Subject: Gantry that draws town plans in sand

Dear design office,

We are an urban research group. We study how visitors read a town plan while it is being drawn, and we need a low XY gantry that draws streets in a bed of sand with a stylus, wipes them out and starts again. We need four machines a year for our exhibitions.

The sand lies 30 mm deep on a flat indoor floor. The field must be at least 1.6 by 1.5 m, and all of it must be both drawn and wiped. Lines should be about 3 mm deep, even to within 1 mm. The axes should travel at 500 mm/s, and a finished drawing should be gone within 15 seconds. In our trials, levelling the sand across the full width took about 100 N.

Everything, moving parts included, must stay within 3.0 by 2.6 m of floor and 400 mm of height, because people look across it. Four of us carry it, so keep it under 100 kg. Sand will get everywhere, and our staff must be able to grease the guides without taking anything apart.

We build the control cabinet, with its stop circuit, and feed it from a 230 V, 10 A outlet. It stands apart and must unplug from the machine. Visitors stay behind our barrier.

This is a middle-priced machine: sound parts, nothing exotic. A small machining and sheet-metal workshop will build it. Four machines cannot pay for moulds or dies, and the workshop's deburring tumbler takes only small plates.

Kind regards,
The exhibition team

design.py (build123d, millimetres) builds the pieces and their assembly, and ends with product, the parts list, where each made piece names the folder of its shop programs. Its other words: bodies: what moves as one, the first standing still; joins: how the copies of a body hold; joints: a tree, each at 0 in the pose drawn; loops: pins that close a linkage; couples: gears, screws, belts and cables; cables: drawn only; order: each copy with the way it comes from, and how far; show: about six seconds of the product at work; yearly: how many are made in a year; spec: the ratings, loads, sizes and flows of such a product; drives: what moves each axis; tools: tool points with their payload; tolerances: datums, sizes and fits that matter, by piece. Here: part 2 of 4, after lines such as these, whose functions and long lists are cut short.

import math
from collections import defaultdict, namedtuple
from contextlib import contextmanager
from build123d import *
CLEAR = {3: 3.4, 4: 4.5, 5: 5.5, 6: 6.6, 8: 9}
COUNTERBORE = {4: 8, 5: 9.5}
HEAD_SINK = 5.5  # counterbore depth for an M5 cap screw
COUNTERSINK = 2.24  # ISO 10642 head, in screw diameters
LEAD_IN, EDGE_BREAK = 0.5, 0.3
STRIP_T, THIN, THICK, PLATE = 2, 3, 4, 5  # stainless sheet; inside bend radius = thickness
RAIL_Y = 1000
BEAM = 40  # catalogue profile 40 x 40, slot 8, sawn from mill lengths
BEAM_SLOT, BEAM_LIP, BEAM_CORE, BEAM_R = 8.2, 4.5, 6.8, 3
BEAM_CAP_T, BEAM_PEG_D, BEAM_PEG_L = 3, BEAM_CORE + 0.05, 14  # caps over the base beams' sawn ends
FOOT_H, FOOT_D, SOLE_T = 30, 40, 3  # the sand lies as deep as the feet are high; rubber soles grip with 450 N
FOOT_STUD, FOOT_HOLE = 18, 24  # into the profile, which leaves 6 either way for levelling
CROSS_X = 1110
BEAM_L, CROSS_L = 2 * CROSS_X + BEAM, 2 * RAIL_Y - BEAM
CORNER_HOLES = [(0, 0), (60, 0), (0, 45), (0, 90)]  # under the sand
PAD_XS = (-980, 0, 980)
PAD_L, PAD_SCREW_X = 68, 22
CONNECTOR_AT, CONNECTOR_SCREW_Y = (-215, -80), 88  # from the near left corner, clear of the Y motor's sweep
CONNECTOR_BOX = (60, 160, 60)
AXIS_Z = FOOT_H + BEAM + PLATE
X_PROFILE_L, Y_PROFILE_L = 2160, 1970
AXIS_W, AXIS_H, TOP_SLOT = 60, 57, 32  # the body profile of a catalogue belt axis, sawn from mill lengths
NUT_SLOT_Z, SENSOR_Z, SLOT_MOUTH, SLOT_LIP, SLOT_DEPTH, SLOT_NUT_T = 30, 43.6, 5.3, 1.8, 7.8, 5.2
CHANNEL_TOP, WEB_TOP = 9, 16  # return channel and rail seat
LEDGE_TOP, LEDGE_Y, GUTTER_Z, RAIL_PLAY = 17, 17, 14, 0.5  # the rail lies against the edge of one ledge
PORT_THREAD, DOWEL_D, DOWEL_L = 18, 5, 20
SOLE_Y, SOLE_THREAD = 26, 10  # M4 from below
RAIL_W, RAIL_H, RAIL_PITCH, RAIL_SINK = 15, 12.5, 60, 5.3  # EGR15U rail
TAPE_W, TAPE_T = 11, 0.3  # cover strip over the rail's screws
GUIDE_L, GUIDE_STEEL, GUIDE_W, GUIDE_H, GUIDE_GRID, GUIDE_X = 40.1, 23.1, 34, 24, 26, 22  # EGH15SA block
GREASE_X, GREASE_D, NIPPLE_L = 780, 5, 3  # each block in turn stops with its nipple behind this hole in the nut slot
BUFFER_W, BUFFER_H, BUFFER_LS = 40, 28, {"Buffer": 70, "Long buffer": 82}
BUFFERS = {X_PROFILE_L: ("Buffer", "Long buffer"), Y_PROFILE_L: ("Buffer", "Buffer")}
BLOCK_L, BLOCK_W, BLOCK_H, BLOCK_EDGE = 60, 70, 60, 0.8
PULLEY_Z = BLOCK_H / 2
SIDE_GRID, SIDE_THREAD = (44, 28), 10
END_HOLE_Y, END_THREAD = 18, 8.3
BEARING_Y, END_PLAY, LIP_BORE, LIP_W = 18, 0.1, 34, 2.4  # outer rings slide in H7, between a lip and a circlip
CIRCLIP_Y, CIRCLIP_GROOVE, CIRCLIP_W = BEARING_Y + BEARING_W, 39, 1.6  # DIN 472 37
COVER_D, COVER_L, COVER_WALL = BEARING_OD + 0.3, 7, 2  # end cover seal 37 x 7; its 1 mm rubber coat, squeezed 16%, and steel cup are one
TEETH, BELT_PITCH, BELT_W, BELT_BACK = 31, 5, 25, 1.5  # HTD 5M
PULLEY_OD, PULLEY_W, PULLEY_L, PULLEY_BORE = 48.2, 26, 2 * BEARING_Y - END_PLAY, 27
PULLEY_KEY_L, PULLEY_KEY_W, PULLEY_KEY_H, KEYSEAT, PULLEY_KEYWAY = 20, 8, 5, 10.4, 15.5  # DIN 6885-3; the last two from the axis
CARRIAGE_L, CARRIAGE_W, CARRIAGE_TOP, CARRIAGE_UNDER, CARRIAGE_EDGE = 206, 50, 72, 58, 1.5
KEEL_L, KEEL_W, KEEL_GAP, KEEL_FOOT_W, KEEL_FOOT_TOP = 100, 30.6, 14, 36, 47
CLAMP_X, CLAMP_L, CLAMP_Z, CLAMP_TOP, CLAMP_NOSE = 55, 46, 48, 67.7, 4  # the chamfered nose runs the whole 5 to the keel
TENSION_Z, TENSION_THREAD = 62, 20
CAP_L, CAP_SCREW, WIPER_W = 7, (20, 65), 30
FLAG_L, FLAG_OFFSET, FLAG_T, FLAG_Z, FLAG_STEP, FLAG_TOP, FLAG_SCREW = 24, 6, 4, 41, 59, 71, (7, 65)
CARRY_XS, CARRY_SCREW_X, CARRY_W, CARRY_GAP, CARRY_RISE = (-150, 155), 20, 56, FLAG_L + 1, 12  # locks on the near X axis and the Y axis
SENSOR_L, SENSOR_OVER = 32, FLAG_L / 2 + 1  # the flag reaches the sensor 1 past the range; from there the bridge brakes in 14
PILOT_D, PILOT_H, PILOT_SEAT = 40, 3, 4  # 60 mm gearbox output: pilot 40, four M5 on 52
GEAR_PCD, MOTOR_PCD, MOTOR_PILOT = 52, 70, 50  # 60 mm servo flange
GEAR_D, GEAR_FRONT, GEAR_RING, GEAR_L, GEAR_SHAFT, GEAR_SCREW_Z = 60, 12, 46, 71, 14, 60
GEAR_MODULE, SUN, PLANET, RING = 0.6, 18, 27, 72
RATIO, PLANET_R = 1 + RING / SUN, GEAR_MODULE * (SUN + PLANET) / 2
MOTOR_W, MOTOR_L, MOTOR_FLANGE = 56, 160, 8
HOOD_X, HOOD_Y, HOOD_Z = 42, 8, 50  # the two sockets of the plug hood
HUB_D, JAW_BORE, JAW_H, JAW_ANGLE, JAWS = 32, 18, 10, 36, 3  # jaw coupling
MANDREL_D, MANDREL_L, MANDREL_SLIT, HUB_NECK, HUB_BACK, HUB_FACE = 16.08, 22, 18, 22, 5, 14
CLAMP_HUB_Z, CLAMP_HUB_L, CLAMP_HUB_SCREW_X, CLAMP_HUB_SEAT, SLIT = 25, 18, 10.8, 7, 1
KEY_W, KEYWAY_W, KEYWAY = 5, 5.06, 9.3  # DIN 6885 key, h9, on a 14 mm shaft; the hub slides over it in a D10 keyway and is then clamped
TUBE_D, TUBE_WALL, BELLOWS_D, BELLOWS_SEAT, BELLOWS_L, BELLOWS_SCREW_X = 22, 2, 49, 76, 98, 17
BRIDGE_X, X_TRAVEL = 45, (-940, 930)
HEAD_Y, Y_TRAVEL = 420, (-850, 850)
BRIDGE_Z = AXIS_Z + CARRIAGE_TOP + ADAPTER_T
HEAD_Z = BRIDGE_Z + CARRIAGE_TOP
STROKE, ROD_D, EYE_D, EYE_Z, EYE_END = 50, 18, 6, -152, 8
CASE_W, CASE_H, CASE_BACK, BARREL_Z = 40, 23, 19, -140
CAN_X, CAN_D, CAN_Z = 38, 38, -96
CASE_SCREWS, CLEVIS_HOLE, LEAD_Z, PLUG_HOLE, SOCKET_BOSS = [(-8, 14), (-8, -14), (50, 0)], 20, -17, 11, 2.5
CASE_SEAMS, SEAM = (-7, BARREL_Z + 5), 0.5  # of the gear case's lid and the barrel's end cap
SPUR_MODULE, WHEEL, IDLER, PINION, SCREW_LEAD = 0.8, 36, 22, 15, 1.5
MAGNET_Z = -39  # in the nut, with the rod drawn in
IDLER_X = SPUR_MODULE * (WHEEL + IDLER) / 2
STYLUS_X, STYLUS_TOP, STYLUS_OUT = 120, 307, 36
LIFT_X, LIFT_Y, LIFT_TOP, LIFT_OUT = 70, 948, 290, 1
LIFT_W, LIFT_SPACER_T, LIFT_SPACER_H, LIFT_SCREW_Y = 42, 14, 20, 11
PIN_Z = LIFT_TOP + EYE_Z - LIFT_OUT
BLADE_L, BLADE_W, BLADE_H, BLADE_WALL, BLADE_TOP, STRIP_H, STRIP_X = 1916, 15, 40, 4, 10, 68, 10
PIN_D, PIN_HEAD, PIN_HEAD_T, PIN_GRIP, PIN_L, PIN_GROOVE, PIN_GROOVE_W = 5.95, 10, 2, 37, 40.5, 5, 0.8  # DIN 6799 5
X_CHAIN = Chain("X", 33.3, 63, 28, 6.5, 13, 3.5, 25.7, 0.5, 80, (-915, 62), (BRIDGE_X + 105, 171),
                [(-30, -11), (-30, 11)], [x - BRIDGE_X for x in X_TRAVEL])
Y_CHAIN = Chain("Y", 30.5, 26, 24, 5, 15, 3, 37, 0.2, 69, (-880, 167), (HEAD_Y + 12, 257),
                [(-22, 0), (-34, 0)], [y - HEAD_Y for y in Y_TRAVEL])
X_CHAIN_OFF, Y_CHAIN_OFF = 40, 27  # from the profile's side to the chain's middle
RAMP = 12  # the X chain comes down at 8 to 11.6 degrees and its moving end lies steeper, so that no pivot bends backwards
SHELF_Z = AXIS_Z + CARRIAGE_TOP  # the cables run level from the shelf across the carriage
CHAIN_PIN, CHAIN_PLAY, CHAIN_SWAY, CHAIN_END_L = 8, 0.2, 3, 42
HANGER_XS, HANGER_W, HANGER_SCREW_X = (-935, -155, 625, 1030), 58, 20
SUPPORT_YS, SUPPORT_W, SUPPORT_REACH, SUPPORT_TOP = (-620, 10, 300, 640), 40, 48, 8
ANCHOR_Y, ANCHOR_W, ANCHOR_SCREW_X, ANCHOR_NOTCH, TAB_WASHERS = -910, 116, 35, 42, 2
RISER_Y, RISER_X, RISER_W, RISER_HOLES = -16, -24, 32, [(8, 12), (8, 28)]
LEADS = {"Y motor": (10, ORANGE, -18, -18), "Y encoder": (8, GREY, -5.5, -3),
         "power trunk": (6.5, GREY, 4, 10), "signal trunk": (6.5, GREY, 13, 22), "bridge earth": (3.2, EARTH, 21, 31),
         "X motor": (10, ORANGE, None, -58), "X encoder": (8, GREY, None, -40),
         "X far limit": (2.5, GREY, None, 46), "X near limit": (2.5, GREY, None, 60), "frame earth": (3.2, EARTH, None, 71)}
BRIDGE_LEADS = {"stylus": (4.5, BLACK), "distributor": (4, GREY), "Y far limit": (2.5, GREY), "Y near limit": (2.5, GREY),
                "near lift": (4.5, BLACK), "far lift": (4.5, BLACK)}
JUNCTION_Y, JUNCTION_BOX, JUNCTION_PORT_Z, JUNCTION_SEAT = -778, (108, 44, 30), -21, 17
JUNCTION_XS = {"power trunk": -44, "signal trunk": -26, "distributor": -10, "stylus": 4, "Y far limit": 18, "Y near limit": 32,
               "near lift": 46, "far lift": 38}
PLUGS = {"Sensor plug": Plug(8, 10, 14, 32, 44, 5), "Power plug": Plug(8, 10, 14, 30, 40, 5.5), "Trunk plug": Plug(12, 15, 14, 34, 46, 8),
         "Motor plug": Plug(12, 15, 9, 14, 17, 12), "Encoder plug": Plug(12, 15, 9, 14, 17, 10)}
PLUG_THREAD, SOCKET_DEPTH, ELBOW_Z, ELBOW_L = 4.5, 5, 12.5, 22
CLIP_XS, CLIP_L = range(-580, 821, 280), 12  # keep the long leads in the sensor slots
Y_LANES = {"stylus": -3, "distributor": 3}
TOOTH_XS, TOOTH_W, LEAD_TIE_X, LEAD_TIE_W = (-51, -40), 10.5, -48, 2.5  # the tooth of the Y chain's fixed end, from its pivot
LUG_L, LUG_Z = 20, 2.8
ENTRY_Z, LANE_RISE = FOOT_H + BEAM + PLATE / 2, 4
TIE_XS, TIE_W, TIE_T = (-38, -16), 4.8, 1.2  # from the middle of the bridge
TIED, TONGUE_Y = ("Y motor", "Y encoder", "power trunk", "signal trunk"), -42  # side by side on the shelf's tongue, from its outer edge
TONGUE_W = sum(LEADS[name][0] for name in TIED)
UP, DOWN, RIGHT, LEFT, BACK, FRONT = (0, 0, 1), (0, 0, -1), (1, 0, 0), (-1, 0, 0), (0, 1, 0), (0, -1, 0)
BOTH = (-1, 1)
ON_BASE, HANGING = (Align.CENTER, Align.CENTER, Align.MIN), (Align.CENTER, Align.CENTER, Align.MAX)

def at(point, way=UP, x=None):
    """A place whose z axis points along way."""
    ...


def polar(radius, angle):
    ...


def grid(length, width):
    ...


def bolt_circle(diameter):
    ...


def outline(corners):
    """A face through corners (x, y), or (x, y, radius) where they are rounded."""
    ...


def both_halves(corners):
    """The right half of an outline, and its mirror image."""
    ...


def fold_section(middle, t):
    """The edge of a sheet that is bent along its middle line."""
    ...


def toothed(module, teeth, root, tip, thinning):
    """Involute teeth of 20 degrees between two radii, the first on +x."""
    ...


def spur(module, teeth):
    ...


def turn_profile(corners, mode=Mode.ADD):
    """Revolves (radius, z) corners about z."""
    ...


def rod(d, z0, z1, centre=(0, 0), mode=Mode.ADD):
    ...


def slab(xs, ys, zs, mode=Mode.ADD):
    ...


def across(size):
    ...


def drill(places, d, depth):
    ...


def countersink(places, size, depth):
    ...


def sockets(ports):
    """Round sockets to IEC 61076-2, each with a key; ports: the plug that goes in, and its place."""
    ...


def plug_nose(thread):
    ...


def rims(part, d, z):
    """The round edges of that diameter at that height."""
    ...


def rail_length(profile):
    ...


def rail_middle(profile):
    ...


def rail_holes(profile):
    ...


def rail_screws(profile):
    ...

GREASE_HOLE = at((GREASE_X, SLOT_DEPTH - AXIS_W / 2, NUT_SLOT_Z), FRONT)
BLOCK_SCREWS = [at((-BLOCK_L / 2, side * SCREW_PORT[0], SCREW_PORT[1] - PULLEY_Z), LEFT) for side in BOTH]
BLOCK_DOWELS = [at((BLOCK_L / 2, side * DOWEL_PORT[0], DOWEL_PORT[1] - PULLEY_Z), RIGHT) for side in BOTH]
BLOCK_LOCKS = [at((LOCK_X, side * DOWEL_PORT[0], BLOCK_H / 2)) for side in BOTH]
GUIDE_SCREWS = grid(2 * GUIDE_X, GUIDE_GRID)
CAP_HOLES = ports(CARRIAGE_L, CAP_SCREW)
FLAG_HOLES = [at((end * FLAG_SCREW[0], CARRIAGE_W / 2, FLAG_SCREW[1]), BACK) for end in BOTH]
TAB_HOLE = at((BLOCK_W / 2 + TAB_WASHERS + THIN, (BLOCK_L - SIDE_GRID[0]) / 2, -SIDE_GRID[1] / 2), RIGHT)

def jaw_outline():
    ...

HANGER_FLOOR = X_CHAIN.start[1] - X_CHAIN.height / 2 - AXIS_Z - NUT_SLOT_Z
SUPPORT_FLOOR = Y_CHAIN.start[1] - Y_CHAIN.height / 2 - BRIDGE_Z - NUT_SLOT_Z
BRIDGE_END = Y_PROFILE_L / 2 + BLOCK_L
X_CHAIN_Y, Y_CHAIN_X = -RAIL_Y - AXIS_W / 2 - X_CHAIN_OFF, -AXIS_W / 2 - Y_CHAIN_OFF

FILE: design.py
X_BRACKET = Pos(BRIDGE_X, -BRIDGE_END, BRIDGE_Z + PULLEY_Z)
CHAIN_PLANES = {"X": Pos(0, X_CHAIN_Y, 0), "Y": Pos(BRIDGE_X + Y_CHAIN_X, 0, 0) * Rot(0, 0, 90)}
MOVING_ENDS = {chain.name: CHAIN_PLANES[chain.name] * Pos(chain.end[0], 0, chain.end[1]) * turn
               for chain, turn in ((X_CHAIN, Rot(0, -RAMP, 0)), (Y_CHAIN, Rot(180, 0, 0)))}


def make_chain_hanger():
    floor = HANGER_FLOOR - THIN / 2
    with BuildPart() as hanger:
        extrude(Plane.YZ * fold_section([(-THIN / 2, 34), (-THIN / 2, floor), (-76, floor)], THIN), HANGER_W / 2, both=True)
        fillet(hanger.edges().filter_by(Axis.Y).group_by(Axis.Z)[-1] + hanger.edges().filter_by(Axis.Z).group_by(Axis.Y)[0], 3)
        with BuildSketch(Plane.XZ):
            with Locations(*[(side * HANGER_SCREW_X, 6) for side in BOTH]):
                SlotOverall(46, CLEAR[5], rotation=90)
        extrude(amount=THIN, mode=Mode.SUBTRACT)
        drill([(X_CHAIN.start[0] - HANGER_XS[0] + x, y - X_CHAIN_OFF, HANGER_FLOOR) for x, y in X_CHAIN.holes], CLEAR[4], THIN)
    return hanger.part


def make_chain_support():
    floor, lip = SUPPORT_FLOOR - THIN / 2, THIN / 2 - SUPPORT_REACH
    with BuildPart() as support:
        edge = fold_section([(-THIN / 2, SUPPORT_TOP), (-THIN / 2, floor), (lip, floor), (lip, floor + 14)], THIN)
        extrude(Plane.YZ * edge, SUPPORT_W / 2, both=True)
        fillet([e for e in support.edges().filter_by(Axis.Y) if abs(e.length - THIN) < 0.01], 3)
        drill([at((0, 0, 0), BACK)], CLEAR[5], THIN)
    return support.part


def make_chain_anchor():
    """The head's leads come up through its notch."""
    floor = SUPPORT_FLOOR - THIN / 2
    with BuildPart() as anchor:
        extrude(Plane.YZ * fold_section([(-THIN / 2, SUPPORT_TOP), (-THIN / 2, floor), (-SUPPORT_REACH + 6, floor)], THIN), ANCHOR_W / 2, both=True)
        slab((ANCHOR_W / 2 - ANCHOR_NOTCH, ANCHOR_W / 2), (-SUPPORT_REACH, 0), (floor - THIN, floor + 4 * THIN), Mode.SUBTRACT)
        fillet(anchor.edges().filter_by(Axis.Y).group_by(Axis.Z)[-1] + anchor.edges().filter_by(Axis.Z).group_by(Axis.Y)[0], 3)
        drill([at((side * ANCHOR_SCREW_X, 0, 0), BACK) for side in BOTH], CLEAR[5], THIN)
        drill([(ANCHOR_Y - Y_CHAIN.start[0] - x, -Y_CHAIN_OFF, SUPPORT_FLOOR) for x, _ in Y_CHAIN.holes], CLEAR[4], THIN)
    return anchor.part


def make_x_chain_bracket():
    """On the end of the bridge, with a tab round the block's corner. Its shelf has a ramp for the chain and a tongue for the cable ties."""
    left, right, top, foot, tab = -29, 30, 12, -22, BLOCK_W / 2 + TAB_WASHERS + THIN / 2
    end, middle, inner, outer = X_BRACKET.inverse() * MOVING_ENDS["X"], SHELF_Z - X_BRACKET.position.Z - THIN / 2, -9, -58
    tip = (end * Pos(-17, 0, -(X_CHAIN.height + THIN) / 2)).position
    knee = tip.X - (tip.Z - middle) / math.tan(math.radians(RAMP))
    root, tongue, edge = TIE_XS[1] + 8, TIE_XS[0] - 6, TONGUE_Y + TONGUE_W
    plan = [(root, inner), (root, edge), (tongue, edge, 2), (tongue, TONGUE_Y, 2), (knee - 22, TONGUE_Y, 5), (knee - 12, outer, 3),
            (knee - 5, outer), (knee - 5, inner)]  # under the cables
    with BuildPart() as bracket:
        extrude(Plane.XZ.offset(-inner) * fold_section([(knee - 5, middle), (knee, middle), (tip.X, tip.Z)], THIN), inner - outer)
        fillet(bracket.faces().sort_by(Axis.X)[-1].edges().sort_by(SortBy.LENGTH)[:2], 3)
        extrude(Plane.XY.offset(middle) * outline(plan), THIN / 2, both=True)
        extrude(Plane.YZ.offset(root) * fold_section([(-THIN / 2, top), (-THIN / 2, middle), (inner, middle)], THIN), right - root)
        extrude(Plane.XY.offset(top) * fold_section([(left, -THIN / 2), (tab, -THIN / 2), (tab, 17)], THIN), foot - top)
        drill([at((side * END_HOLE_Y, 0, 0), BACK) for side in BOTH] + [TAB_HOLE], CLEAR[5], THIN)
        drill([end * Pos(x, y, -X_CHAIN.height / 2) for x, y in X_CHAIN.holes], CLEAR[4], THIN)
    return bracket.part


def make_y_chain_bracket():
    """Stands on the head plate; the chain's moving end hangs under its top."""
    top, riser = Y_CHAIN.end[1] + Y_CHAIN.height / 2 - HEAD_Z - THICK, RISER_X - THIN / 2
    with BuildPart() as bracket:
        edge = fold_section([(21, THIN / 2), (riser, THIN / 2), (riser, top + THIN / 2), (Y_CHAIN_X - 15, top + THIN / 2)], THIN)
        extrude(Plane.XZ * edge, RISER_W / 2, both=True)
        fillet([e for e in bracket.edges().filter_by(Axis.Z) if abs(e.length - THIN) < 0.01], 3)
        drill([(side * GUIDE_GRID / 2, -GUIDE_X - RISER_Y, THIN) for side in BOTH], CLEAR[4], THIN)
        drill([at((RISER_X, y, z), RIGHT) for y, z in RISER_HOLES], CLEAR[3], THIN)
        with BuildSketch(Plane.XY.offset(top)):
            with Locations(*[(Y_CHAIN_X + 3, Y_CHAIN.end[0] - HEAD_Y - RISER_Y + x) for x, _ in Y_CHAIN.holes]):
                SlotOverall(22, CLEAR[4])
        extrude(amount=THIN, mode=Mode.SUBTRACT)
    return bracket.part


# ================================================================ bought: guides, belts, bearings
def rail_section(play=0):
    half = RAIL_W / 2 + play
    return outline(both_halves([(half, 0), (half, 4), (half - 2, 6), (half - 2, 7.5), (half, 9.5), (half, RAIL_H + play)]))


def make_guide_rail(profile):
    with BuildPart() as rail:
        extrude(Plane.YZ.offset(-rail_length(profile) / 2) * rail_section(), rail_length(profile))
        holes = [(x, 0, RAIL_H) for x in rail_holes(profile)]
        drill(holes, 7.5, RAIL_SINK)
        drill(holes, CLEAR[4], RAIL_H)
    return rail.part


def make_rail_cover(profile):
    with BuildPart() as strip:
        Box(rail_length(profile), TAPE_W, TAPE_T, align=ON_BASE)
    return strip.part


GUIDE_HOLES = [at((0, side * GUIDE_GRID / 2, GUIDE_H)) for side in BOTH]


def make_guide_block():
    with BuildPart() as block:
        slab(across(GUIDE_STEEL), across(GUIDE_W), (4.5, GUIDE_H))
        slab(across(GUIDE_L), across(GUIDE_W - 1), (4.5, GUIDE_H - 1))
        extrude(Plane.YZ * rail_section(0.04), GUIDE_L, both=True, mode=Mode.SUBTRACT)
        slab(across(GUIDE_L), across(TAPE_W + 0.4), (RAIL_H, RAIL_H + TAPE_T + 0.04), Mode.SUBTRACT)
        drill(GUIDE_HOLES, 4, 6.5)
        nipple = at(((GUIDE_STEEL + GUIDE_L) / 4, (1 - GUIDE_W) / 2 - NIPPLE_L, NUT_SLOT_Z - WEB_TOP), FRONT)
        with Locations(nipple):
            Cylinder(GREASE_D / 2, NIPPLE_L, align=HANGING)
        drill([nipple], 2, NIPPLE_L)
    return block.part


def make_grease_plug():
    with BuildPart() as plug:
        rod(GREASE_D + 0.1, -SLOT_LIP, 0)
        rod(SLOT_MOUTH - 0.1, 0, SLOT_DEPTH - 1)
    return plug.part


def make_pulley_key():
    with BuildPart() as key:
        with BuildSketch(Plane.YZ):
            SlotOverall(PULLEY_KEY_L, PULLEY_KEY_W, rotation=90)
        extrude(amount=PULLEY_KEY_H)
    return key.part


def make_belt(profile):
    """The belt's back, as one loop."""
    with BuildPart() as belt:
        with BuildSketch(Plane.XZ):
            SlotCenterToCenter(profile + BLOCK_L, PULLEY_OD + 2 * BELT_BACK)
            SlotCenterToCenter(profile + BLOCK_L, PULLEY_OD, mode=Mode.SUBTRACT)
        extrude(amount=BELT_W / 2, both=True)
    return belt.part


def make_ring(bore, outside, width):
    """A washer, or a bearing's ring; balls and seals go with the outer one."""
    with BuildPart() as ring:
        rod(outside, 0, width)
        Hole(bore / 2)
    return ring.part


def make_bore_cover():
    with BuildPart() as cover:
        rod(COVER_D, -COVER_L, 0)
        chamfer(cover.edges().filter_by(GeomType.CIRCLE), LEAD_IN)
        rod(COVER_D - 2 * COVER_WALL, -COVER_L, -COVER_WALL, mode=Mode.SUBTRACT)
    return cover.part


def make_circlip():
    with BuildPart() as clip:
        rod(CIRCLIP_GROOVE, 0, 1.5)
        Hole(16.5)
        slab((0, CIRCLIP_GROOVE), across(9), (0, 1.5), Mode.SUBTRACT)
    return clip.part


def make_limit_sensor():
    with BuildPart() as sensor:
        slab(across(SENSOR_L), (-SLOT_DEPTH, 0), across(SLOT_MOUTH))
        drill([at((-10, 0, 0), BACK)], 3, 1)  # its locking screw
    return sensor.part


def make_slot_clip():
    with BuildPart() as clip:
        slab(across(CLIP_L), (-2.5, 0), across(SLOT_MOUTH))
        slab(across(CLIP_L), (-2.5, -1), across(SLOT_MOUTH - 2), Mode.SUBTRACT)
    return clip.part


# ================================================================ bought: couplings, gearbox, servo
def make_spider():
    with BuildPart() as spider:
        rod(HUB_D - 0.4, 0, JAW_H)
        Hole(7.5)
        for angle in (0, 180 / JAWS):
            extrude(Rot(0, 0, angle) * jaw_outline(), JAW_H, mode=Mode.SUBTRACT)
    return spider.part


BELLOWS_THREAD = at((BELLOWS_SCREW_X, -SLIT / 2, (BELLOWS_SEAT + BELLOWS_L) / 2), BACK)
BELLOWS_SCREW = BELLOWS_THREAD * Pos(0, 0, 9)


def make_bellows_coupling():
    hub, collar = BELLOWS_SEAT - 32, BELLOWS_SEAT - 3
    folds = [(r, hub + 2 + 4.5 * k + dz) for k in range(6) for r, dz in ((19, 0), (BELLOWS_D / 2, 0.5), (BELLOWS_D / 2, 2.5), (19, 3))]
    with BuildPart() as coupling:
        turn_profile([(3, -MANDREL_L), (MANDREL_D / 2 - LEAD_IN, -MANDREL_L), (MANDREL_D / 2, LEAD_IN - MANDREL_L), (MANDREL_D / 2, 0),
                      (HUB_NECK / 2, 0), (HUB_NECK / 2, 11), (23, 11), (23, hub), (19, hub), *folds, (19, collar), (BELLOWS_D / 2, collar),
                      (BELLOWS_D / 2, BELLOWS_L), (TUBE_D / 2, BELLOWS_L), (TUBE_D / 2, collar - 1), (18, collar - 1), (18, 20), (3, 20)])
        slab((0, BELLOWS_D), across(SLIT), (BELLOWS_SEAT - SLIT, BELLOWS_L), Mode.SUBTRACT)
        slab((0, BELLOWS_D), across(BELLOWS_D), (BELLOWS_SEAT - SLIT, BELLOWS_SEAT), Mode.SUBTRACT)
        drill([BELLOWS_SCREW * Pos(0, 0, BELLOWS_D)], COUNTERBORE[5], BELLOWS_D)
        drill([BELLOWS_SCREW], CLEAR[5], 8.5)
        drill([BELLOWS_THREAD], 5, BELLOWS_D)
    return coupling.part


GEAR_HOLES = [at((x, y, 0), DOWN) for x, y in bolt_circle(GEAR_PCD)]
MOTOR_HOLES = [at((x, y, GEAR_L)) for x, y in bolt_circle(MOTOR_PCD)]
SUN_LOCK = at((0, 13, GEAR_SCREW_Z), BACK)


def make_gearbox_front():
    with BuildPart() as front:
        turn_profile([(10.03, -PILOT_H), (PILOT_D / 2 - 0.02, -PILOT_H), (PILOT_D / 2 - 0.02, 0), (GEAR_D / 2, 0), (GEAR_D / 2, GEAR_FRONT),
                      (13, GEAR_FRONT), (13, 9), (10.03, 9)])
        drill(GEAR_HOLES, 5, 11)
    return front.part


def make_gearbox_ring():
    with BuildPart() as ring:
        rod(GEAR_D, GEAR_FRONT, GEAR_RING)
        rod(20.06, GEAR_FRONT, GEAR_RING, mode=Mode.SUBTRACT)
        gaps = toothed(GEAR_MODULE, RING, GEAR_MODULE * (RING / 2 - 0.8), GEAR_MODULE * (RING / 2 + 1.25), -0.15 * GEAR_MODULE)
        extrude(Plane.XY.offset(GEAR_RING) * gaps, -24, mode=Mode.SUBTRACT)
    return ring.part


def make_gearbox_flange():
    with BuildPart() as flange:
        slab(across(GEAR_D), across(GEAR_D), (GEAR_RING, GEAR_L))
        chamfer(flange.edges().filter_by(Axis.Z), 2)
        turn_profile([(0, GEAR_RING), (5, GEAR_RING), (5, 47), (13.03, 47), (13.03, 55), (17, 55), (17, GEAR_L - PILOT_H),
                      (MOTOR_PILOT / 2, GEAR_L - PILOT_H), (MOTOR_PILOT / 2, GEAR_L), (0, GEAR_L)], Mode.SUBTRACT)
        drill(MOTOR_HOLES, 5, GEAR_L - GEAR_RING)
        drill([at((0, GEAR_D / 2, GEAR_SCREW_Z), BACK)], 6, GEAR_D / 2)
    return flange.part


def make_gearbox_carrier():
    with BuildPart() as carrier:
        turn_profile([(0, -30), (GEAR_SHAFT / 2 - LEAD_IN, -30), (GEAR_SHAFT / 2, LEAD_IN - 30), (GEAR_SHAFT / 2, -7), (10, -7), (10, 9.05),
                      (12.5, 9.05), (12.5, 11.95), (10, 11.95), (10, 22.5), (20, 22.5), (20, 29), (0, 29)])
        for k in range(3):
            rod(6, 29, 42.2, polar(PLANET_R, 120 * k))
            rod(9, 42.2, 43.5, polar(PLANET_R, 120 * k))
        slab((0.3 - KEYWAY, 0), across(KEY_W - 0.04), (-25, -8))
    return carrier.part


def make_gearbox_planet():
    with BuildPart() as planet:
        extrude(Plane.XY.offset(29.1) * spur(GEAR_MODULE, PLANET), 13)
        rod(6.06, 29, 43, mode=Mode.SUBTRACT)
    return planet.part


def make_gearbox_sun():
    with BuildPart() as sun:
        extrude(Plane.XY.offset(29.1) * spur(GEAR_MODULE, SUN), 14)
        turn_profile([(0, 43), (4.5, 43), (4.5, 47.05), (13, 47.05), (13, 67), (GEAR_SHAFT / 2, 67), (GEAR_SHAFT / 2, 49), (0, 49)])
        drill([SUN_LOCK], 5, 13)
    return sun.part


def make_servo_housing():
    with BuildPart() as housing:
        with BuildSketch(Plane.XY.offset(MOTOR_FLANGE)):
            Rectangle(MOTOR_W, MOTOR_W)
            Circle(32.5, mode=Mode.INTERSECT)
        extrude(amount=MOTOR_L - MOTOR_FLANGE)
        chamfer(housing.faces().sort_by(Axis.Z)[-1].edges(), 4)
        with BuildSketch(Plane.XY.offset(MOTOR_FLANGE + 6)):  # cooling ribs
            with PolarLocations(MOTOR_W / 2, 4):
                with Locations((0, -14), (0, -10.5), (0, 10.5), (0, 14)):
                    Rectangle(1.6, 1.4)
        extrude(amount=MOTOR_L, mode=Mode.SUBTRACT)
        with BuildSketch(Plane.XY.offset(100), Plane.XY.offset(128)):  # seams of the end shield and the encoder cover
            Rectangle(GEAR_D, GEAR_D)
            RectangleRounded(MOTOR_W - 1, MOTOR_W - 1, 18, mode=Mode.SUBTRACT)
        extrude(amount=0.8, mode=Mode.SUBTRACT)
        drill([(x, y, 48) for x, y in bolt_circle(MOTOR_PCD)], 11, 48 - MOTOR_FLANGE)
        with BuildSketch():
            RectangleRounded(GEAR_D - 1, GEAR_D - 1, 4)
        extrude(amount=MOTOR_FLANGE)
        rod(MOTOR_PILOT - 0.04, -2.5, 0)
        drill([(x, y, MOTOR_FLANGE) for x, y in bolt_circle(MOTOR_PCD)], CLEAR[5], MOTOR_FLANGE)
        turn_profile([(0, -3), (7.53, -3), (7.53, 10), (25, 10), (25, 112), (7.53, 112), (7.53, 120), (22, 120), (22, 152), (0, 152)], Mode.SUBTRACT)
    return housing.part


HOOD_PORTS = {plug: at((HOOD_X, side * HOOD_Y, HOOD_Z), DOWN) for plug, side in (("Motor plug", 1), ("Encoder plug", -1))}


def make_servo_hood():
    with BuildPart() as hood:
        extrude(Plane.YZ.offset(MOTOR_W / 2) * outline(both_halves([(19, 54), (19, 140, 18)])), 25)
        fillet(hood.faces().sort_by(Axis.X)[-1].edges(), 3)
        slab((31, 51), across(33), (HOOD_Z, 54))
        drill([at((MOTOR_W / 2 + 25, 0, 132), RIGHT)], 5, 1.5)
        sockets(HOOD_PORTS.items())
    return hood.part


def make_servo_winding():
    with BuildPart() as winding:
        turn_profile([(16, 14), (23, 14), (23, 24), (25, 24), (25, 98), (23, 98), (23, 108), (16, 108), (16, 98), (14.4, 98), (14.4, 24), (16, 24)])
    return winding.part


def make_servo_rotor():
    with BuildPart() as rotor:
        turn_profile([(0, -21), (GEAR_SHAFT / 2 - LEAD_IN, -21), (GEAR_SHAFT / 2, LEAD_IN - 21), (GEAR_SHAFT / 2, -4), (7.5, -4), (7.5, 10.05),
                      (9, 10.05), (9, 24), (14, 24), (14, 98), (9, 98), (9, 111.95), (7.5, 111.95), (7.5, 122), (4, 122), (4, 132),
                      (17, 132), (17, 133.5), (0, 133.5)])
        slab(across(GEAR_SHAFT), (6.5, GEAR_SHAFT), (-21, -5), Mode.SUBTRACT)
    return rotor.part


def make_servo_encoder():
    with BuildPart() as board:
        rod(44, 138, 139.6)
        slab((8, 16), across(8), (134.5, 138))
        slab(across(12), across(12), (139.6, 141))
    return board.part


# ================================================================ bought: rod actuator
CASE_HOLES = [at((x, y, 0)) for x, y in CASE_SCREWS]
CASE_PORT = at((-CASE_BACK - SOCKET_BOSS, 0, LEAD_Z), LEFT, DOWN)


def make_actuator_case():
    front = CAN_X + CASE_W / 2
    with BuildPart() as case:
        extrude(outline([(-CASE_BACK, -CASE_W / 2, 8), (front, -CASE_W / 2, 19), (front, CASE_W / 2, 19), (-CASE_BACK, CASE_W / 2, 8)]), -CASE_H)
        fillet(case.edges().group_by(Axis.Z)[-1], 1.2)
        with BuildSketch(Plane.XY.offset(BARREL_Z)):
            RectangleRounded(30, 34, 8)
        extrude(amount=-BARREL_Z - CASE_H)
        for z in CASE_SEAMS:
            cut = section(case.part, Plane.XY.offset(z), mode=Mode.PRIVATE).face().outer_wire()
            extrude(Face(cut.offset_2d(SEAM), [cut.offset_2d(-SEAM)]), SEAM, UP, mode=Mode.SUBTRACT)
        with Locations(CASE_PORT):
            Cylinder(PLUG_HOLE / 2, SOCKET_BOSS, align=HANGING)
        for x, d in ((0, 32), (IDLER_X, 21), (CAN_X, 15)):
            rod(d, -19, -9, (x, 0), Mode.SUBTRACT)
        rod(4, -19, -9, (IDLER_X, 0))
        rod(4.06, -CASE_H, -19, (CAN_X, 0), Mode.SUBTRACT)
        turn_profile([(0, -19), (4.03, -19), (4.03, -26), (11.05, -26), (11.05, BARREL_Z + 14), (ROD_D / 2 + 0.03, BARREL_Z + 14),
                      (ROD_D / 2 + 0.03, BARREL_Z), (0, BARREL_Z)], Mode.SUBTRACT)
        slab(across(8), (0, 15.5), (-104, -28), Mode.SUBTRACT)
        sockets([("Power plug", CASE_PORT)])
        drill(CASE_HOLES, 4, 8)
    return case.part


def make_actuator_clevis():
    with BuildPart() as clevis:
        rod(ROD_D, 0, 18)
        chamfer(rims(clevis, ROD_D, 18), 1)
        drill([at((0, -ROD_D, 10), FRONT)], EYE_D, 2 * ROD_D)
    return clevis.part


def make_actuator_can():
    with BuildPart() as can:
        rod(CAN_D, CAN_Z, -CASE_H)
        fillet(rims(can, CAN_D, CAN_Z), 2)
        turn_profile([(CAN_D / 2 - 0.5, -40), (CAN_D, -40), (CAN_D, -41), (CAN_D / 2 - 0.5, -41)], Mode.SUBTRACT)
        rod(26, CAN_Z + 8, -CASE_H - 4, mode=Mode.SUBTRACT)
        rod(4.06, CAN_Z + 2, -CASE_H, mode=Mode.SUBTRACT)
    return can.part


def make_actuator_armature():
    with BuildPart() as armature:
        turn_profile([(0, -18), (2, -18), (2, -27.05), (4, -27.05), (4, -34), (12.5, -34), (12.5, -74), (5, -74), (5, CAN_Z + 8.05),
                      (2, CAN_Z + 8.05), (2, CAN_Z + 3), (0, CAN_Z + 3)])
        extrude(Plane.XY.offset(-18.9) * Rot(0, 0, 180) * spur(SPUR_MODULE, PINION), 9)
    return armature.part


def make_actuator_idler():
    with BuildPart() as idler:
        extrude(Plane.XY.offset(-18.9) * Rot(0, 0, 180 / IDLER) * spur(SPUR_MODULE, IDLER), 9.8)
        rod(4.06, -19, -9, mode=Mode.SUBTRACT)
    return idler.part


def make_actuator_screw():
    with BuildPart() as screw:
        extrude(Plane.XY.offset(-18.9) * spur(SPUR_MODULE, WHEEL), 9)
        turn_profile([(0, -18), (4, -18), (4, -26.05), (8, -26.05), (8, -29), (4, -29), (4, -104), (0, -104)])
    return screw.part


def make_actuator_rod():
    """Round its eye, with the nut at the top."""
    with BuildPart() as ram:
        turn_profile([(0, -EYE_END), (ROD_D / 2 - 1, -EYE_END), (ROD_D / 2 - 0.03, 1 - EYE_END), (ROD_D / 2 - 0.03, 106), (11, 106), (11, 121),
                      (4.05, 121), (4.05, 106), (6.5, 106), (6.5, 20), (0, 20)])
        drill([at((ROD_D, 0, 0), RIGHT)], EYE_D + 0.05, 2 * ROD_D)
    return ram.part


def make_actuator_switches():
    with BuildPart() as strip:
        slab(across(8), (14.5, 15.5), (-104, -28))
        for z in (-40, -102):
            slab(across(6), (11.3, 14.5), (z, z + 10))
    return strip.part


# ================================================================ bought: chains and electrics
def chain_cheeks(chain, face, outer):
    """A pair of side plates: the outer ones take the pins of the inner ones."""
    layer = (chain.wall - CHAIN_PLAY) / 2
    start = chain.width / 2 - (layer if outer else chain.wall)
    for side in BOTH:
        extrude(Plane.XZ.offset(side * start) * face, side * layer)


def chain_pins(chain, x):
    with Locations(*[at((x, side * chain.width / 2, 0), (0, side, 0)) for side in BOTH]):
        Cylinder(CHAIN_PIN / 2, chain.wall, align=HANGING)


def chain_cheek(chain, eye, other):
    """Round about its own pivot, hollowed round the other."""
    horn = chain.height / 2 * math.tan(math.radians(chain.bend / 2)) + 1.5
    with BuildSketch() as cheek:
        with Locations((eye, 0)):
            Circle(chain.height / 2)
            Rectangle(chain.pitch - horn, chain.height, align=(Align.MIN if other > eye else Align.MAX, Align.CENTER))
        with Locations((other, 0)):
            Circle(chain.height / 2 + 0.5, mode=Mode.SUBTRACT)
    return cheek.sketch


def make_chain_link(chain):
    with BuildPart() as link:
        chain_cheeks(chain, chain_cheek(chain, 0, chain.pitch), outer=True)
        chain_cheeks(chain, chain_cheek(chain, chain.pitch, 0), outer=False)
        for side in BOTH:
            slab(((chain.pitch - chain.bar) / 2, (chain.pitch + chain.bar) / 2), across(chain.width - 2 * chain.wall + 1),
                 (side * chain.height / 2, side * (chain.height / 2 - chain.floor)))
            slab((chain.height / 2 + 0.6, chain.pitch - chain.height / 2 - 0.6),
                 (side * chain.width / 2, side * (chain.width / 2 - chain.wall)), across(chain.height))
        with Locations(*[(chain.pitch / 2, y, z) for y, z in grid(chain.width - 2 * chain.wall - 2, chain.height)]):
            Box(chain.bar, SEAM, 2 * SEAM, mode=Mode.SUBTRACT)  # where the crossbars meet the cheeks
        drill([at((0, chain.width / 2, 0), BACK)], CHAIN_PIN + CHAIN_PLAY, chain.width)
        chain_pins(chain, chain.pitch)
    return link.part


def make_chain_end(chain, outer):
    """Round its pivot, with its floor toward -x."""
    half = chain.height / 2
    with BuildSketch() as cheek:
        Circle(half)
        add(outline([(0, half), (-6, half), (-CHAIN_END_L, chain.floor - half), (-CHAIN_END_L, -half), (0, -half)]))
    with BuildPart() as end:
        chain_cheeks(chain, cheek.sketch, outer)
        slab((-CHAIN_END_L, -half - 1), across(chain.width - (0 if outer else chain.wall + CHAIN_PLAY)), (-half, chain.floor - half))
        if chain is Y_CHAIN and not outer:
            slab(TOOTH_XS, across(TOOTH_W), (-half, -BRIDGE_LEADS["stylus"][0] / 2))
        countersink([(x, y, chain.floor - half) for x, y in chain.holes], 4, chain.floor)
        if outer:
            drill([at((0, chain.width / 2, 0), BACK)], CHAIN_PIN + CHAIN_PLAY, chain.width)
        else:
            chain_pins(chain, 0)
    return end.part


def make_cable_grip(chain):
    """Straddles the crossbars of a chain's first or last link; the cables lie in its slit."""
    rise, lanes = (0, Y_LANES) if chain is Y_CHAIN else (LANE_RISE, {name: lead[2] for name, lead in LEADS.items() if lead[2] is not None})
    width, height = chain.width - 2 * chain.wall, chain.height - 2 * chain.floor
    with BuildPart() as grip:
        Box(chain.bar + 3, width, height + 2)
        for side in BOTH:
            slab(across(chain.bar), across(width), (side * height / 2, side * height), Mode.SUBTRACT)
        slab(across(chain.pitch), (min(lanes.values()), width), (rise - SLIT / 2, rise + SLIT / 2), Mode.SUBTRACT)
        for name, lane in lanes.items():
            drill([at((chain.pitch / 2, lane, rise), RIGHT)], (LEADS | BRIDGE_LEADS)[name][0], chain.pitch)
    return grip.part


def make_earth_lug():
    mouth = at((LUG_L, 0, LUG_Z), RIGHT)
    with BuildPart() as lug:
        add(make_ring(5.3, 10, 1))
        slab((4, LUG_L / 2 + 1), across(4), (0, 1))
        with Locations(mouth):
            Cylinder(2.6, LUG_L / 2, align=HANGING)
        drill([mouth], LEADS["frame earth"][0], LUG_L / 2 - 1)
    return lug.part


def plug_of(lead):
    return "Trunk plug" if "trunk" in lead else "Sensor plug" if "limit" in lead or lead == "distributor" else "Power plug"


BASE_ENTRIES = {name: at((CONNECTOR_BOX[0] / 2, lead[3], ENTRY_Z - FOOT_H), RIGHT) for name, lead in LEADS.items()}
BASE_PORTS = {name: (plug_of(name), place) for name, place in BASE_ENTRIES.items() if "limit" in name}
CABINET_SOCKETS = {-62: 4, -31: 4, 0: 12, 31: 12, 62: 19}  # place: contacts; two motors, two encoders, and 18 cores of 24 V
JUNCTION_PORTS = {name: (plug_of(name), at((x, end * JUNCTION_BOX[1] / 2, JUNCTION_PORT_Z), (0, end, 0)))
                  for name, x in JUNCTION_XS.items() for end in [1 if name == "far lift" else -1]}


def make_base_connector():
    """The machine's cables enter its side. On top each motor, each encoder and the 24 V circuits have a screened M23 socket of their own."""
    width, length, height = CONNECTOR_BOX
    with BuildPart() as housing:
        with BuildSketch():
            RectangleRounded(width, length, 6)
        extrude(amount=height)
        with BuildSketch():
            RectangleRounded(24, 2 * CONNECTOR_SCREW_Y + 16, 6)
        extrude(amount=5)
        drill([(0, end * CONNECTOR_SCREW_Y, 5) for end in BOTH], CLEAR[5], 5)
        for y, count in CABINET_SOCKETS.items():
            rod(23, height, height + 12, (0, y))
            rod(19, height, height + 12, (0, y), Mode.SUBTRACT)
            slab((8.5, 10), (y - 1, y + 1), (height, height + 12))  # key
            rings = ((6.5, min(count, 12)), (3, count - 12))
            drill([Pos(0, y, height) * Pos(polar(r, 360 * k / n)) for r, n in rings for k in range(n)], 1.5, 3)
        sockets(BASE_PORTS.values())
        for name, entry in BASE_ENTRIES.items():
            if name not in BASE_PORTS:
                drill([entry], LEADS[name][0], 8)
    return housing.part


def make_junction_box():
    """Hangs under the bridge; the two trunks and every 24 V lead of the bridge plug into it."""
    width, length, height = JUNCTION_BOX
    with BuildPart() as box:
        slab(across(width), across(length), (-height, -2))
        fillet(box.edges().filter_by(Axis.Y), 2)
        slab(across(AXIS_W + 4), across(length), (-2, 0))
        with Locations(*[at((side * SOLE_Y, 0, -height), DOWN) for side in BOTH]):
            CounterBoreHole(CLEAR[4] / 2, COUNTERBORE[4] / 2, height - JUNCTION_SEAT)
        sockets(JUNCTION_PORTS.values())
    return box.part


DISTRIBUTOR_HOLES = [at((0, y, z), RIGHT) for y, z in RISER_HOLES]
REED_PORTS = [("Sensor plug", at((-6, 20, z), BACK)) for _, z in RISER_HOLES]
FEED_PORT = ("Sensor plug", at((-6, 0, 20), FRONT))


def make_distributor():
    with BuildPart() as box:
        slab((-12, 0), (0, 20), (5, 35))
        fillet(box.edges().filter_by(Axis.Y), 1.5)
        drill(DISTRIBUTOR_HOLES, 3, 8)
        sockets([*REED_PORTS, FEED_PORT])
    return box.part


def make_plug(name):
    plug = PLUGS[name]
    r = plug.d / 2
    with BuildPart() as body:
        turn_profile([(0, 0), (r, 0), (r, plug.nut), (r - 1, plug.nut), (r - 1, plug.nut + 2), (r - 0.2, plug.nut + 2), (r - 0.2, plug.grip),
                      (plug.tail / 2, plug.length), (0, plug.length)])
        plug_nose(plug.thread)
    return body.part


def make_angled_plug():
    """Its lead leaves toward +x."""
    plug = PLUGS["Power plug"]
    with BuildPart() as body:
        rod(plug.d, 0, ELBOW_Z + plug.d / 2)
        fillet(body.edges().sort_by(Axis.Z)[-1], 0.8)
        with Locations(at((0, 0, ELBOW_Z), RIGHT)):
            Cone(plug.d / 2 - 1, plug.tail / 2, ELBOW_L, align=ON_BASE)
        plug_nose(plug.thread)
    return body.part


def make_reed_switch():
    with BuildPart() as switch:
        slab(across(6), (-4, 0), across(20))
    return switch.part

def make_cable_tie():
    """Round the shelf's tongue and the cables on it; from the tongue's outer top edge."""
    thick, thin = LEADS[TIED[0]][0], LEADS[TIED[-1]][0]
    with BuildPart() as tie:
        with BuildSketch(Plane.YZ):
            for band, mode in ((TIE_T, Mode.ADD), (0, Mode.SUBTRACT)):
                add(outline([(-band, -THIN - band), (TONGUE_W + band, -THIN - band), (TONGUE_W + band, thin - 0.4 + band, thin / 2 + band),
                             (-band, thick + 0.8 + band, thick / 2 + band)]), mode=mode)
        extrude(amount=TIE_W / 2, both=True)
        slab(across(TIE_W + 2 * TIE_T), (thick / 2, thick / 2 + 7), (thick + 0.2, thick + 5))
    return tie.part


def make_lead_tie():
    """Binds the two leads that enter the Y chain to the tooth of its fixed end."""
    r, foot = BRIDGE_LEADS["stylus"][0] / 2, -Y_CHAIN.height / 2
    with BuildPart() as tie:
        with BuildSketch(Plane.YZ):
            for band, mode in ((1, Mode.ADD), (0, Mode.SUBTRACT)):
                add(outline(both_halves([(TOOTH_W / 2 + band, foot - band), (TOOTH_W / 2 + band, r + band, r + band)])), mode=mode)
        extrude(amount=LEAD_TIE_W / 2, both=True)
        slab(across(LEAD_TIE_W + 2), across(LEAD_TIE_W + 2), (r, r + 3.5))
    return tie.part


# ================================================================ bought: fasteners
def hexagon(flats, z0, z1, mode=Mode.ADD):
    extrude(Plane.XY.offset(z0) * outline([polar(flats / math.sqrt(3), 60 * k) for k in range(6)]), z1 - z0, mode=mode)


def make_screw(d, length, head, key):
    """head: its (radius, z) corners, from the shank to the top."""
    top = head[-1][1]
    with BuildPart() as screw:
        turn_profile([(0, -length), (0.38 * d, -length), (d / 2, 0.12 * d - length), *head, (0, top)])
        hexagon(key, top - 0.45 * d, top, Mode.SUBTRACT)
    return screw.part


def make_cap_screw(d, length):
    r, key = {3: (2.75, 2.5), 4: (3.5, 3), 5: (4.25, 4)}[d]
    return make_screw(d, length, [(d / 2, 0), (r, 0), (r, 0.9 * d), (0.9 * r, d)], key)


def make_button_screw(d, length):
    r, key = {4: (3.8, 2.5), 5: (4.75, 3), 8: (7, 5)}[d]
    return make_screw(d, length, [(d / 2, 0), (r, 0), (r, 0.08 * d), (0.85 * r, 0.3 * d), (0.45 * r, 0.55 * d)], key)


def make_countersunk_screw(d, length):
    return make_screw(d, length, [(d / 2, (1 - COUNTERSINK) * d / 2), (COUNTERSINK * d / 2, 0)], (d + 1) / 2)


def make_set_screw(d, length):
    return make_screw(d, length, [(d / 2, 0)], d / 2)


def make_nut(d, flats, height):
    with BuildPart() as nut:
        hexagon(flats, 0, height)
        Hole(d / 2)
    return nut.part


def make_frame_nut(d):
    with BuildPart() as nut:
        extrude(Plane.YZ * outline(both_halves([(8, 0), (8, -3), (5, -6.5)])), 11, both=True)
        Hole(d / 2)
    return nut.part


def make_axis_nut():
    with BuildPart() as nut:
        Box(12, 10.6, SLOT_NUT_T, align=HANGING)
        Hole(2.5)
    return nut.part


def make_dowel(length):
    with BuildPart() as dowel:
        rod(DOWEL_D, 0, length)
        chamfer(dowel.edges().filter_by(GeomType.CIRCLE), LEAD_IN)
    return dowel.part


def make_e_clip():
    with BuildPart() as clip:
        rod(11, 0, 0.7)
        Hole(PIN_GROOVE / 2)
        slab((0, 6), across(4.1), (0, 0.7), Mode.SUBTRACT)
    return clip.part


def make_levelling_foot():
    top = FOOT_H + FOOT_STUD
    with BuildPart() as foot:
        turn_profile([(0, SOLE_T), (FOOT_D / 2, SOLE_T), (FOOT_D / 2, 6), (8, 11), (4, 11), (4, top - LEAD_IN), (4 - LEAD_IN, top), (0, top)])
        hexagon(12, 11, 16)
    return foot.part


def make_foot_sole():
    with BuildPart() as sole:
        rod(FOOT_D, 0, SOLE_T)
    return sole.part


def make_beam_cap():
    with BuildPart() as cap:
        with BuildSketch():
            RectangleRounded(BEAM, BEAM, BEAM_R)
        extrude(amount=BEAM_CAP_T)
        fillet(cap.edges().group_by(Axis.Z)[-1], 1)
        rod(BEAM_PEG_D, -BEAM_PEG_L, 0)
        chamfer(rims(cap, BEAM_PEG_D, -BEAM_PEG_L), 2 * LEAD_IN)
    return cap.part


def make_tube_plug():
    with BuildPart() as plug:
        slab(across(BLADE_W), across(BLADE_H), (0, 2))
        slab(across(BLADE_W - 2 * BLADE_WALL), across(BLADE_H - 2 * BLADE_WALL), (-5, 0))
    return plug.part


# ================================================================ the rolling bend of a drag chain
def chain_bends(chain, first, last):
    """Each pivot's angle: none in the lower run, the full bend from link first to link last, then the camber."""
    share = lambda k, edge: min(1, max(0, k + 1 - edge))
    return [chain.bend * share(k, first) - (chain.bend - chain.camber) * share(k, last) for k in range(chain.links)]


def chain_pivots(chain, bends):
    (x, z), heading, pivots = chain.start, 0, []
    for bend in bends:
        heading += bend
        pivots.append((x, z, heading))
        dx, dz = polar(chain.pitch, heading)
        x, z = x + dx, z + dz
    return pivots, (x, z)


def chain_pose(chain, moved=0):
    """The angles with which the chain reaches its moving end."""
    goal, turn = (chain.end[0] + moved, chain.end[1]), 180 / chain.bend
    first = (chain.links - turn + (goal[0] - chain.start[0]) / chain.pitch) / 2
    last, step = first + turn, 0.0001
    for _ in range(20):
        (x, z), (xf, zf), (xl, zl) = (chain_pivots(chain, chain_bends(chain, f, l))[1]
                                      for f, l in ((first, last), (first + step, last), (first, last + step)))
        gain = step / ((xf - x) * (zl - z) - (xl - x) * (zf - z))
        first += gain * ((goal[0] - x) * (zl - z) - (xl - x) * (goal[1] - z))
        last += gain * ((xf - x) * (goal[1] - z) - (goal[0] - x) * (zf - z))
    return chain_bends(chain, first, last)


def first_moving_link(chain):
    return next(k for k, bend in enumerate(chain_pose(chain, chain.travel[0])) if bend)


# ================================================================ placing the copies, in the order of assembly
places, bodies, joins, joints, couples, loops, drives, steps = defaultdict(list), defaultdict(list), [], [], [], [], [], [[]]


def point(place, local=(0, 0, 0)):
    return [round(v, 4) for v in (place * Pos(local)).position]


def heading(place, local=UP):
    return [round(v, 6) for v in (place * Pos(local)).position - place.position]


def copy_of(piece, place, body):
    places[piece].append(place)
    bodies[body].append(f"{piece}-{len(places[piece])}")
    return bodies[body][-1]


def put(piece, place, body, travel=30, way=UP):
    """One copy, which comes from way, in its own coordinates."""
    return put_together([(piece, place, body)], heading(place, way), travel)[0]


def put_together(copies, way, travel):
    names = [copy_of(*copy) for copy in copies]
    steps[-1].append({"put": names, "from": list(way), "travel": travel})
    return names


def put_each(piece, spots, body, travel=30, way=UP):
    return put_together([(piece, spot, body) for spot in spots], heading(spots[0], way), travel)


def put_by(piece, place, body, *moves):
    """One copy; moves lead from its place outward."""
    steps[-1].append({"put": [copy_of(piece, place, body)], "path": list(moves)})


def put_in_place(piece, place, body, how):
    steps[-1].append({"put": [copy_of(piece, place, body)], "in_place": how})
    return steps[-1][-1]["put"][0]


@contextmanager
def aside(name, *moves):
    """A group that is built on the bench; moves lead from its place outward."""
    steps.append([])
    yield
    group = steps.pop()
    steps[-1] += [{"group": name, "steps": group}, {"put": ["@" + name], "path": [list(move) for move in moves]}]


def along(way, travel):
    return [v * travel for v in way]


def hinge(body, on, place, way=UP, **more):
    joints.append({"name": body, "type": "hinge", "on": on, "moves": body, "at": point(place), "axis": heading(place, way), **more})


def slide(name, body, on, place, way, travel):
    joints.append({"name": name, "type": "slide", "on": on, "moves": body, "at": point(place), "axis": list(way), "range": list(travel)})


def geared(follows, drive, ratio, *between):
    couples.append({"follows": follows, "drive": drive, "ratio": ratio, "between": list(between), "unit": True})


NEAR_AXIS, FAR_AXIS = Pos(0, -RAIL_Y, AXIS_Z), Pos(0, RAIL_Y, AXIS_Z)
BRIDGE = Pos(BRIDGE_X, 0, BRIDGE_Z) * Rot(0, 0, 90)
HEAD = Pos(BRIDGE_X, HEAD_Y, HEAD_Z)
STYLUS = Pos(BRIDGE_X + STYLUS_X, HEAD_Y, STYLUS_TOP)
BLADE = Pos(BRIDGE_X + LIFT_X, 0, PIN_Z)
LIFTS = {name: Pos(BRIDGE_X + LIFT_X, end * LIFT_Y, LIFT_TOP) for end, name in zip(BOTH, ("near lift", "far lift"))}
JUNCTION = Pos(BRIDGE_X, JUNCTION_Y, BRIDGE_Z)
RISER = HEAD * Pos(0, RISER_Y, THICK)
DISTRIBUTOR = RISER * Pos(RISER_X - THIN, 0, 0)
REED_SWITCHES = [STYLUS * Pos(x, -17, z) for x, z in ((-3.5, MAGNET_Z), (3.5, MAGNET_Z - STYLUS_OUT))]  # stylus up, stylus drawing
CONNECTOR = Pos(-CROSS_X + CONNECTOR_AT[0], -RAIL_Y + CONNECTOR_AT[1], FOOT_H)
X_DRIVE = at((-(X_PROFILE_L + BLOCK_L) / 2, -RAIL_Y - BLOCK_W / 2, AXIS_Z + PULLEY_Z), FRONT, LEFT)
Y_DRIVE = at((BRIDGE_X - BLOCK_W / 2, -(Y_PROFILE_L + BLOCK_L) / 2, BRIDGE_Z + PULLEY_Z), LEFT, FRONT)
EARTH_LUGS = {"frame": at((-X_PROFILE_L / 2 - BLOCK_L, END_HOLE_Y - RAIL_Y, AXIS_Z + PULLEY_Z), LEFT, DOWN),
              "bridge": Y_DRIVE * at((-SIDE_GRID[0] / 2, SIDE_GRID[1] / 2, -BLOCK_W), DOWN, FRONT)}
HANGER_NUTS = [(x + side * HANGER_SCREW_X, -1) for x in HANGER_XS for side in BOTH]
SUPPORT_NUTS = [(y, 1) for y in (ANCHOR_Y - ANCHOR_SCREW_X, ANCHOR_Y + ANCHOR_SCREW_X, *SUPPORT_YS)]
LIFT_NUTS = [(end * LIFT_Y + side * LIFT_SCREW_Y, -1) for end in BOTH for side in BOTH]
CARRY_NUTS = [[(x + side * CARRY_SCREW_X, 1) for side in BOTH] for x in CARRY_XS]


def on_slot(axis, nuts, out):
    return [axis * at((x, side * (AXIS_W / 2 + out), NUT_SLOT_Z), (0, side, 0)) for x, side in nuts]


def plug_in(unit, ports, body):
    for plug, port in ports:
        put(plug, unit * port, body, 10)


def build_frame():
    """The machine is built on trestles, so that a straight driver reaches the screws from below."""
    corners = [(sx, sy) for sy in BOTH for sx in BOTH]
    bolts = {(sx, sy): [(sx * (CROSS_X - x), sy * (RAIL_Y - y)) for x, y in CORNER_HOLES] for sx, sy in corners}
    beam_feet = {sy: [(x, sy * RAIL_Y) for x in PAD_XS] for sy in BOTH}
    nut_z = FOOT_H + BEAM_LIP

    def beam(sy):
        with aside(f"beam {sy}", along(UP, 60)):
            middle = Pos(0, sy * RAIL_Y, FOOT_H + BEAM / 2)
            profile = put("Base beam", middle, "frame")
            under = [*bolts[-1, sy][:2], *bolts[1, sy][:2], *beam_feet[sy]]
            put_each("Frame nut M8", [at((x, y, nut_z), DOWN) for x, y in under], "frame", BEAM_L, RIGHT)
            over = [Pos(x + end * PAD_SCREW_X, y, FOOT_H + BEAM - BEAM_LIP) for x, y in beam_feet[sy] for end in BOTH]
            put_each("Frame nut M5", over, "frame", BEAM_L, RIGHT)
            for end in BOTH:
                joins.append([put("Beam cap", middle * at((end * BEAM_L / 2, 0, 0), (end, 0, 0)), "frame"), profile, "press"])

    beam(-1)
    for sx in BOTH:
        with aside(f"cross member {sx}", along(UP, 60)):
            put("Cross member", Pos(sx * CROSS_X, 0, FOOT_H + BEAM / 2) * Rot(0, 0, 90), "frame")
            under = [*bolts[sx, -1][2:], *bolts[sx, 1][2:], (sx * CROSS_X, 0)]
            put_each("Frame nut M8", [at((x, y, nut_z), DOWN, BACK) for x, y in under], "frame", CROSS_L, RIGHT)
    beam(1)
    for sx, sy in corners:
        face = sx * sy
        place = at((sx * CROSS_X, sy * RAIL_Y, FOOT_H - PLATE * (face > 0)), (0, 0, face), (-sx, 0, 0))
        put("Connector plate" if sx == sy == -1 else "Corner plate", place, "frame", way=(0, 0, -face))
        put_each("Button screw M8x16", [at((x, y, FOOT_H - PLATE), DOWN) for x, y in bolts[sx, sy]], "frame")
    pads = [Pos(x, y, AXIS_Z - PLATE) for sy in BOTH for x, y in beam_feet[sy]]
    put_each("Axis pad", pads, "frame")
    put_each("Countersunk screw M5x16", [pad * Pos(end * PAD_SCREW_X, 0, PLATE) for pad in pads for end in BOTH], "frame")
    put("Base connector", CONNECTOR, "frame")
    put_each("Cap screw M5x10", [CONNECTOR * Pos(0, end * CONNECTOR_SCREW_Y, 5) for end in BOTH], "frame")
    plug_in(CONNECTOR, BASE_PORTS.values(), "frame")


def build_feet():
    """They go on last; then the machine comes off its trestles."""
    spots = [(x, side * RAIL_Y) for side in BOTH for x in PAD_XS] + [(side * CROSS_X, 0) for side in BOTH]
    for k, (x, y) in enumerate(spots):
        with aside(f"foot {k + 1}", along(DOWN, 30)):
            put_together([(piece, Pos(x, y, 0), "frame") for piece in ("Levelling foot", "Foot sole")], UP, 30)
            put("Nut M8", at((x, y, FOOT_H), DOWN), "frame", way=DOWN)


def build_end_block(block, body, wheel, open_sides):
    """Returns the pulley and its shaft. open_sides: the bores that take a coupling in place of a cover."""
    spindle, number = block * at((0, 0, 0), BACK), len(places["End block"]) + 1
    seats = {side: block * at((0, 0, 0), (0, side, 0)) for side in BOTH}

    def put_bearing(z):
        rings = [("Bearing outer ring", spindle * Pos(0, 0, z), body), ("Bearing inner ring", spindle * Pos(0, 0, z), wheel)]
        return put_together(rings, heading(spindle), BLOCK_W)[1]

    with aside(f"end block {number}", along(heading(block, LEFT), 40)):
        housing = put("End block", block, body)
        first = put_bearing(-CIRCLIP_Y)
        with aside(f"pulley {number}", along(heading(block, RIGHT), BLOCK_L)):
            pulley = put("Pulley", spindle, wheel)
            joins.extend([pulley, put("Pulley flange", seat * Pos(0, 0, PULLEY_W / 2), wheel), "stake"] for seat in seats.values())
        # An anvil through the lip bears the first inner ring, then the shaft's end: neither press loads the balls
        with aside(f"pulley shaft {number}", along(heading(spindle), BLOCK_W)):
            shaft = put("Pulley shaft", spindle, wheel)
            put("Pulley key", spindle * Pos(KEYSEAT, 0, 0), wheel, way=RIGHT)
        joins.extend([ring, shaft, "press"] for ring in (first, put_bearing(BEARING_Y)))
        put("Circlip", spindle * Pos(0, 0, CIRCLIP_Y + 0.05), body)
        for side, seat in seats.items():
            if side not in open_sides:
                joins.append([put("Bore cover", seat * Pos(0, 0, BLOCK_W / 2), body), housing, "press"])
    put_each("Cap screw M5x70", [block * screw * Pos(0, 0, -HEAD_SINK) for screw in BLOCK_SCREWS], body, 80)
    put_each("Set screw M4x5", [block * lock * Pos(0, 0, -1) for lock in BLOCK_LOCKS], body)
    return pulley, shaft


def build_axis(name, axis, length, body, rider, position, wheels, open_sides, nuts=(), sensors=()):
    """One belt axis, its drive end toward -x. Returns its carriage, belt, driven pulley and that pulley's shaft."""
    profile = put(name + " profile", axis, body)
    seat = axis * Pos(rail_middle(length), 0, WEB_TOP)
    rail = put(name + " guide rail", seat, body, 60)
    put_each("Cap screw M4x14", [axis * screw * Pos(0, 0, RAIL_H - RAIL_SINK) for screw in rail_screws(length)], body, 60)
    joins.append([put(name + " rail cover", seat * Pos(0, 0, RAIL_H), body, 60), rail, "glue"])
    if nuts:
        put_each("Axis nut M5", on_slot(axis, nuts, -SLOT_LIP), body, length + 20, RIGHT)
    joins.append([put("Grease plug", axis * GREASE_HOLE, body), profile, "press"])
    for end, x in zip(BOTH, sensors):
        joins.append([put("Limit sensor", axis * Pos(x + end * SENSOR_OVER, AXIS_W / 2, SENSOR_Z), body, way=BACK), profile, "clamp"])
    deck = axis * Pos(position, 0, 0)
    with aside(wheels[1] + " carriage", along(heading(axis, RIGHT), length)):
        carriage = put("Carriage", deck, rider)
        put_each("Guide block", [deck * Pos(end * GUIDE_X, 0, WEB_TOP) for end in BOTH], rider, way=DOWN)
        put_each("Cap screw M4x12", [deck * Pos(x, y, KEEL_FOOT_TOP) for x, y in GUIDE_SCREWS], rider, 45)
    turned = []
    for end, wheel, buffer in zip(BOTH, wheels, BUFFERS[length]):
        place = axis * Pos(end * (length - BUFFER_LS[buffer]) / 2, 0, LEDGE_TOP + BUFFER_H / 2)
        joins.append([put(buffer, place, body, 90, (end, 0, 0)), profile, "glue"])
        block = axis * at((end * (length + BLOCK_L) / 2, 0, PULLEY_Z), UP, (-end, 0, 0))
        for dowel in put_each("Dowel 5x20", [block * hole * Pos(0, 0, 0.5 - DOWEL_L / 2) for hole in BLOCK_DOWELS], body, way=DOWN):
            joins.append([dowel, profile, "press"])  # m6 in H7 and shut in, drawn at size
        turned.append(build_end_block(block, body, wheel, open_sides if end < 0 else ()))
    ends = [deck * Rot(0, 0, angle) for angle in (0, 180)]
    for end in ends:
        put_by("Belt clamp", end * Pos(CLAMP_X + CLAMP_L / 2, 0, 0), rider, along(heading(end, RIGHT), 55), along(UP, 40))
    # The open belt is pushed in over one pulley, whose chamber turns it into the return channel, and comes out over the other.
    belt = put_in_place(name + " belt", axis * Pos(0, 0, PULLEY_Z), body, "threaded")
    for k, end in enumerate(ends):
        put_by("Cap screw M5x55", end * at((CLAMP_X + CLAMP_L - HEAD_SINK, 0, TENSION_Z), RIGHT), rider, along(heading(end, RIGHT), 70), along(UP, 40))
        nose = end * Pos(CARRIAGE_L / 2, 0, 0)
        with aside(f"{wheels[1]} cap {k + 1}", along(heading(end, RIGHT), 10), along(UP, 40)):
            put("Carriage cap", nose, rider)
            put("Wiper", nose, rider)
        put_each("Countersunk screw M3x12", [end * hole * Pos(0, 0, CAP_L) for hole in CAP_HOLES[2:]], rider)
    if sensors:
        put("Sensor flag", deck * Pos(0, CARRIAGE_W / 2, 0), rider, way=BACK)
        put_each("Cap screw M3x16", [deck * hole * Pos(0, 0, FLAG_OFFSET + FLAG_T) for hole in FLAG_HOLES], rider)
    hinge(wheels[1], body, axis * Pos((length + BLOCK_L) / 2, 0, PULLEY_Z), BACK)
    couples.append({"follows": wheels[1], "drive": wheels[0], "between": [turned[1][0], turned[0][0]], "belt": belt})
    return carriage, belt, *turned[0]
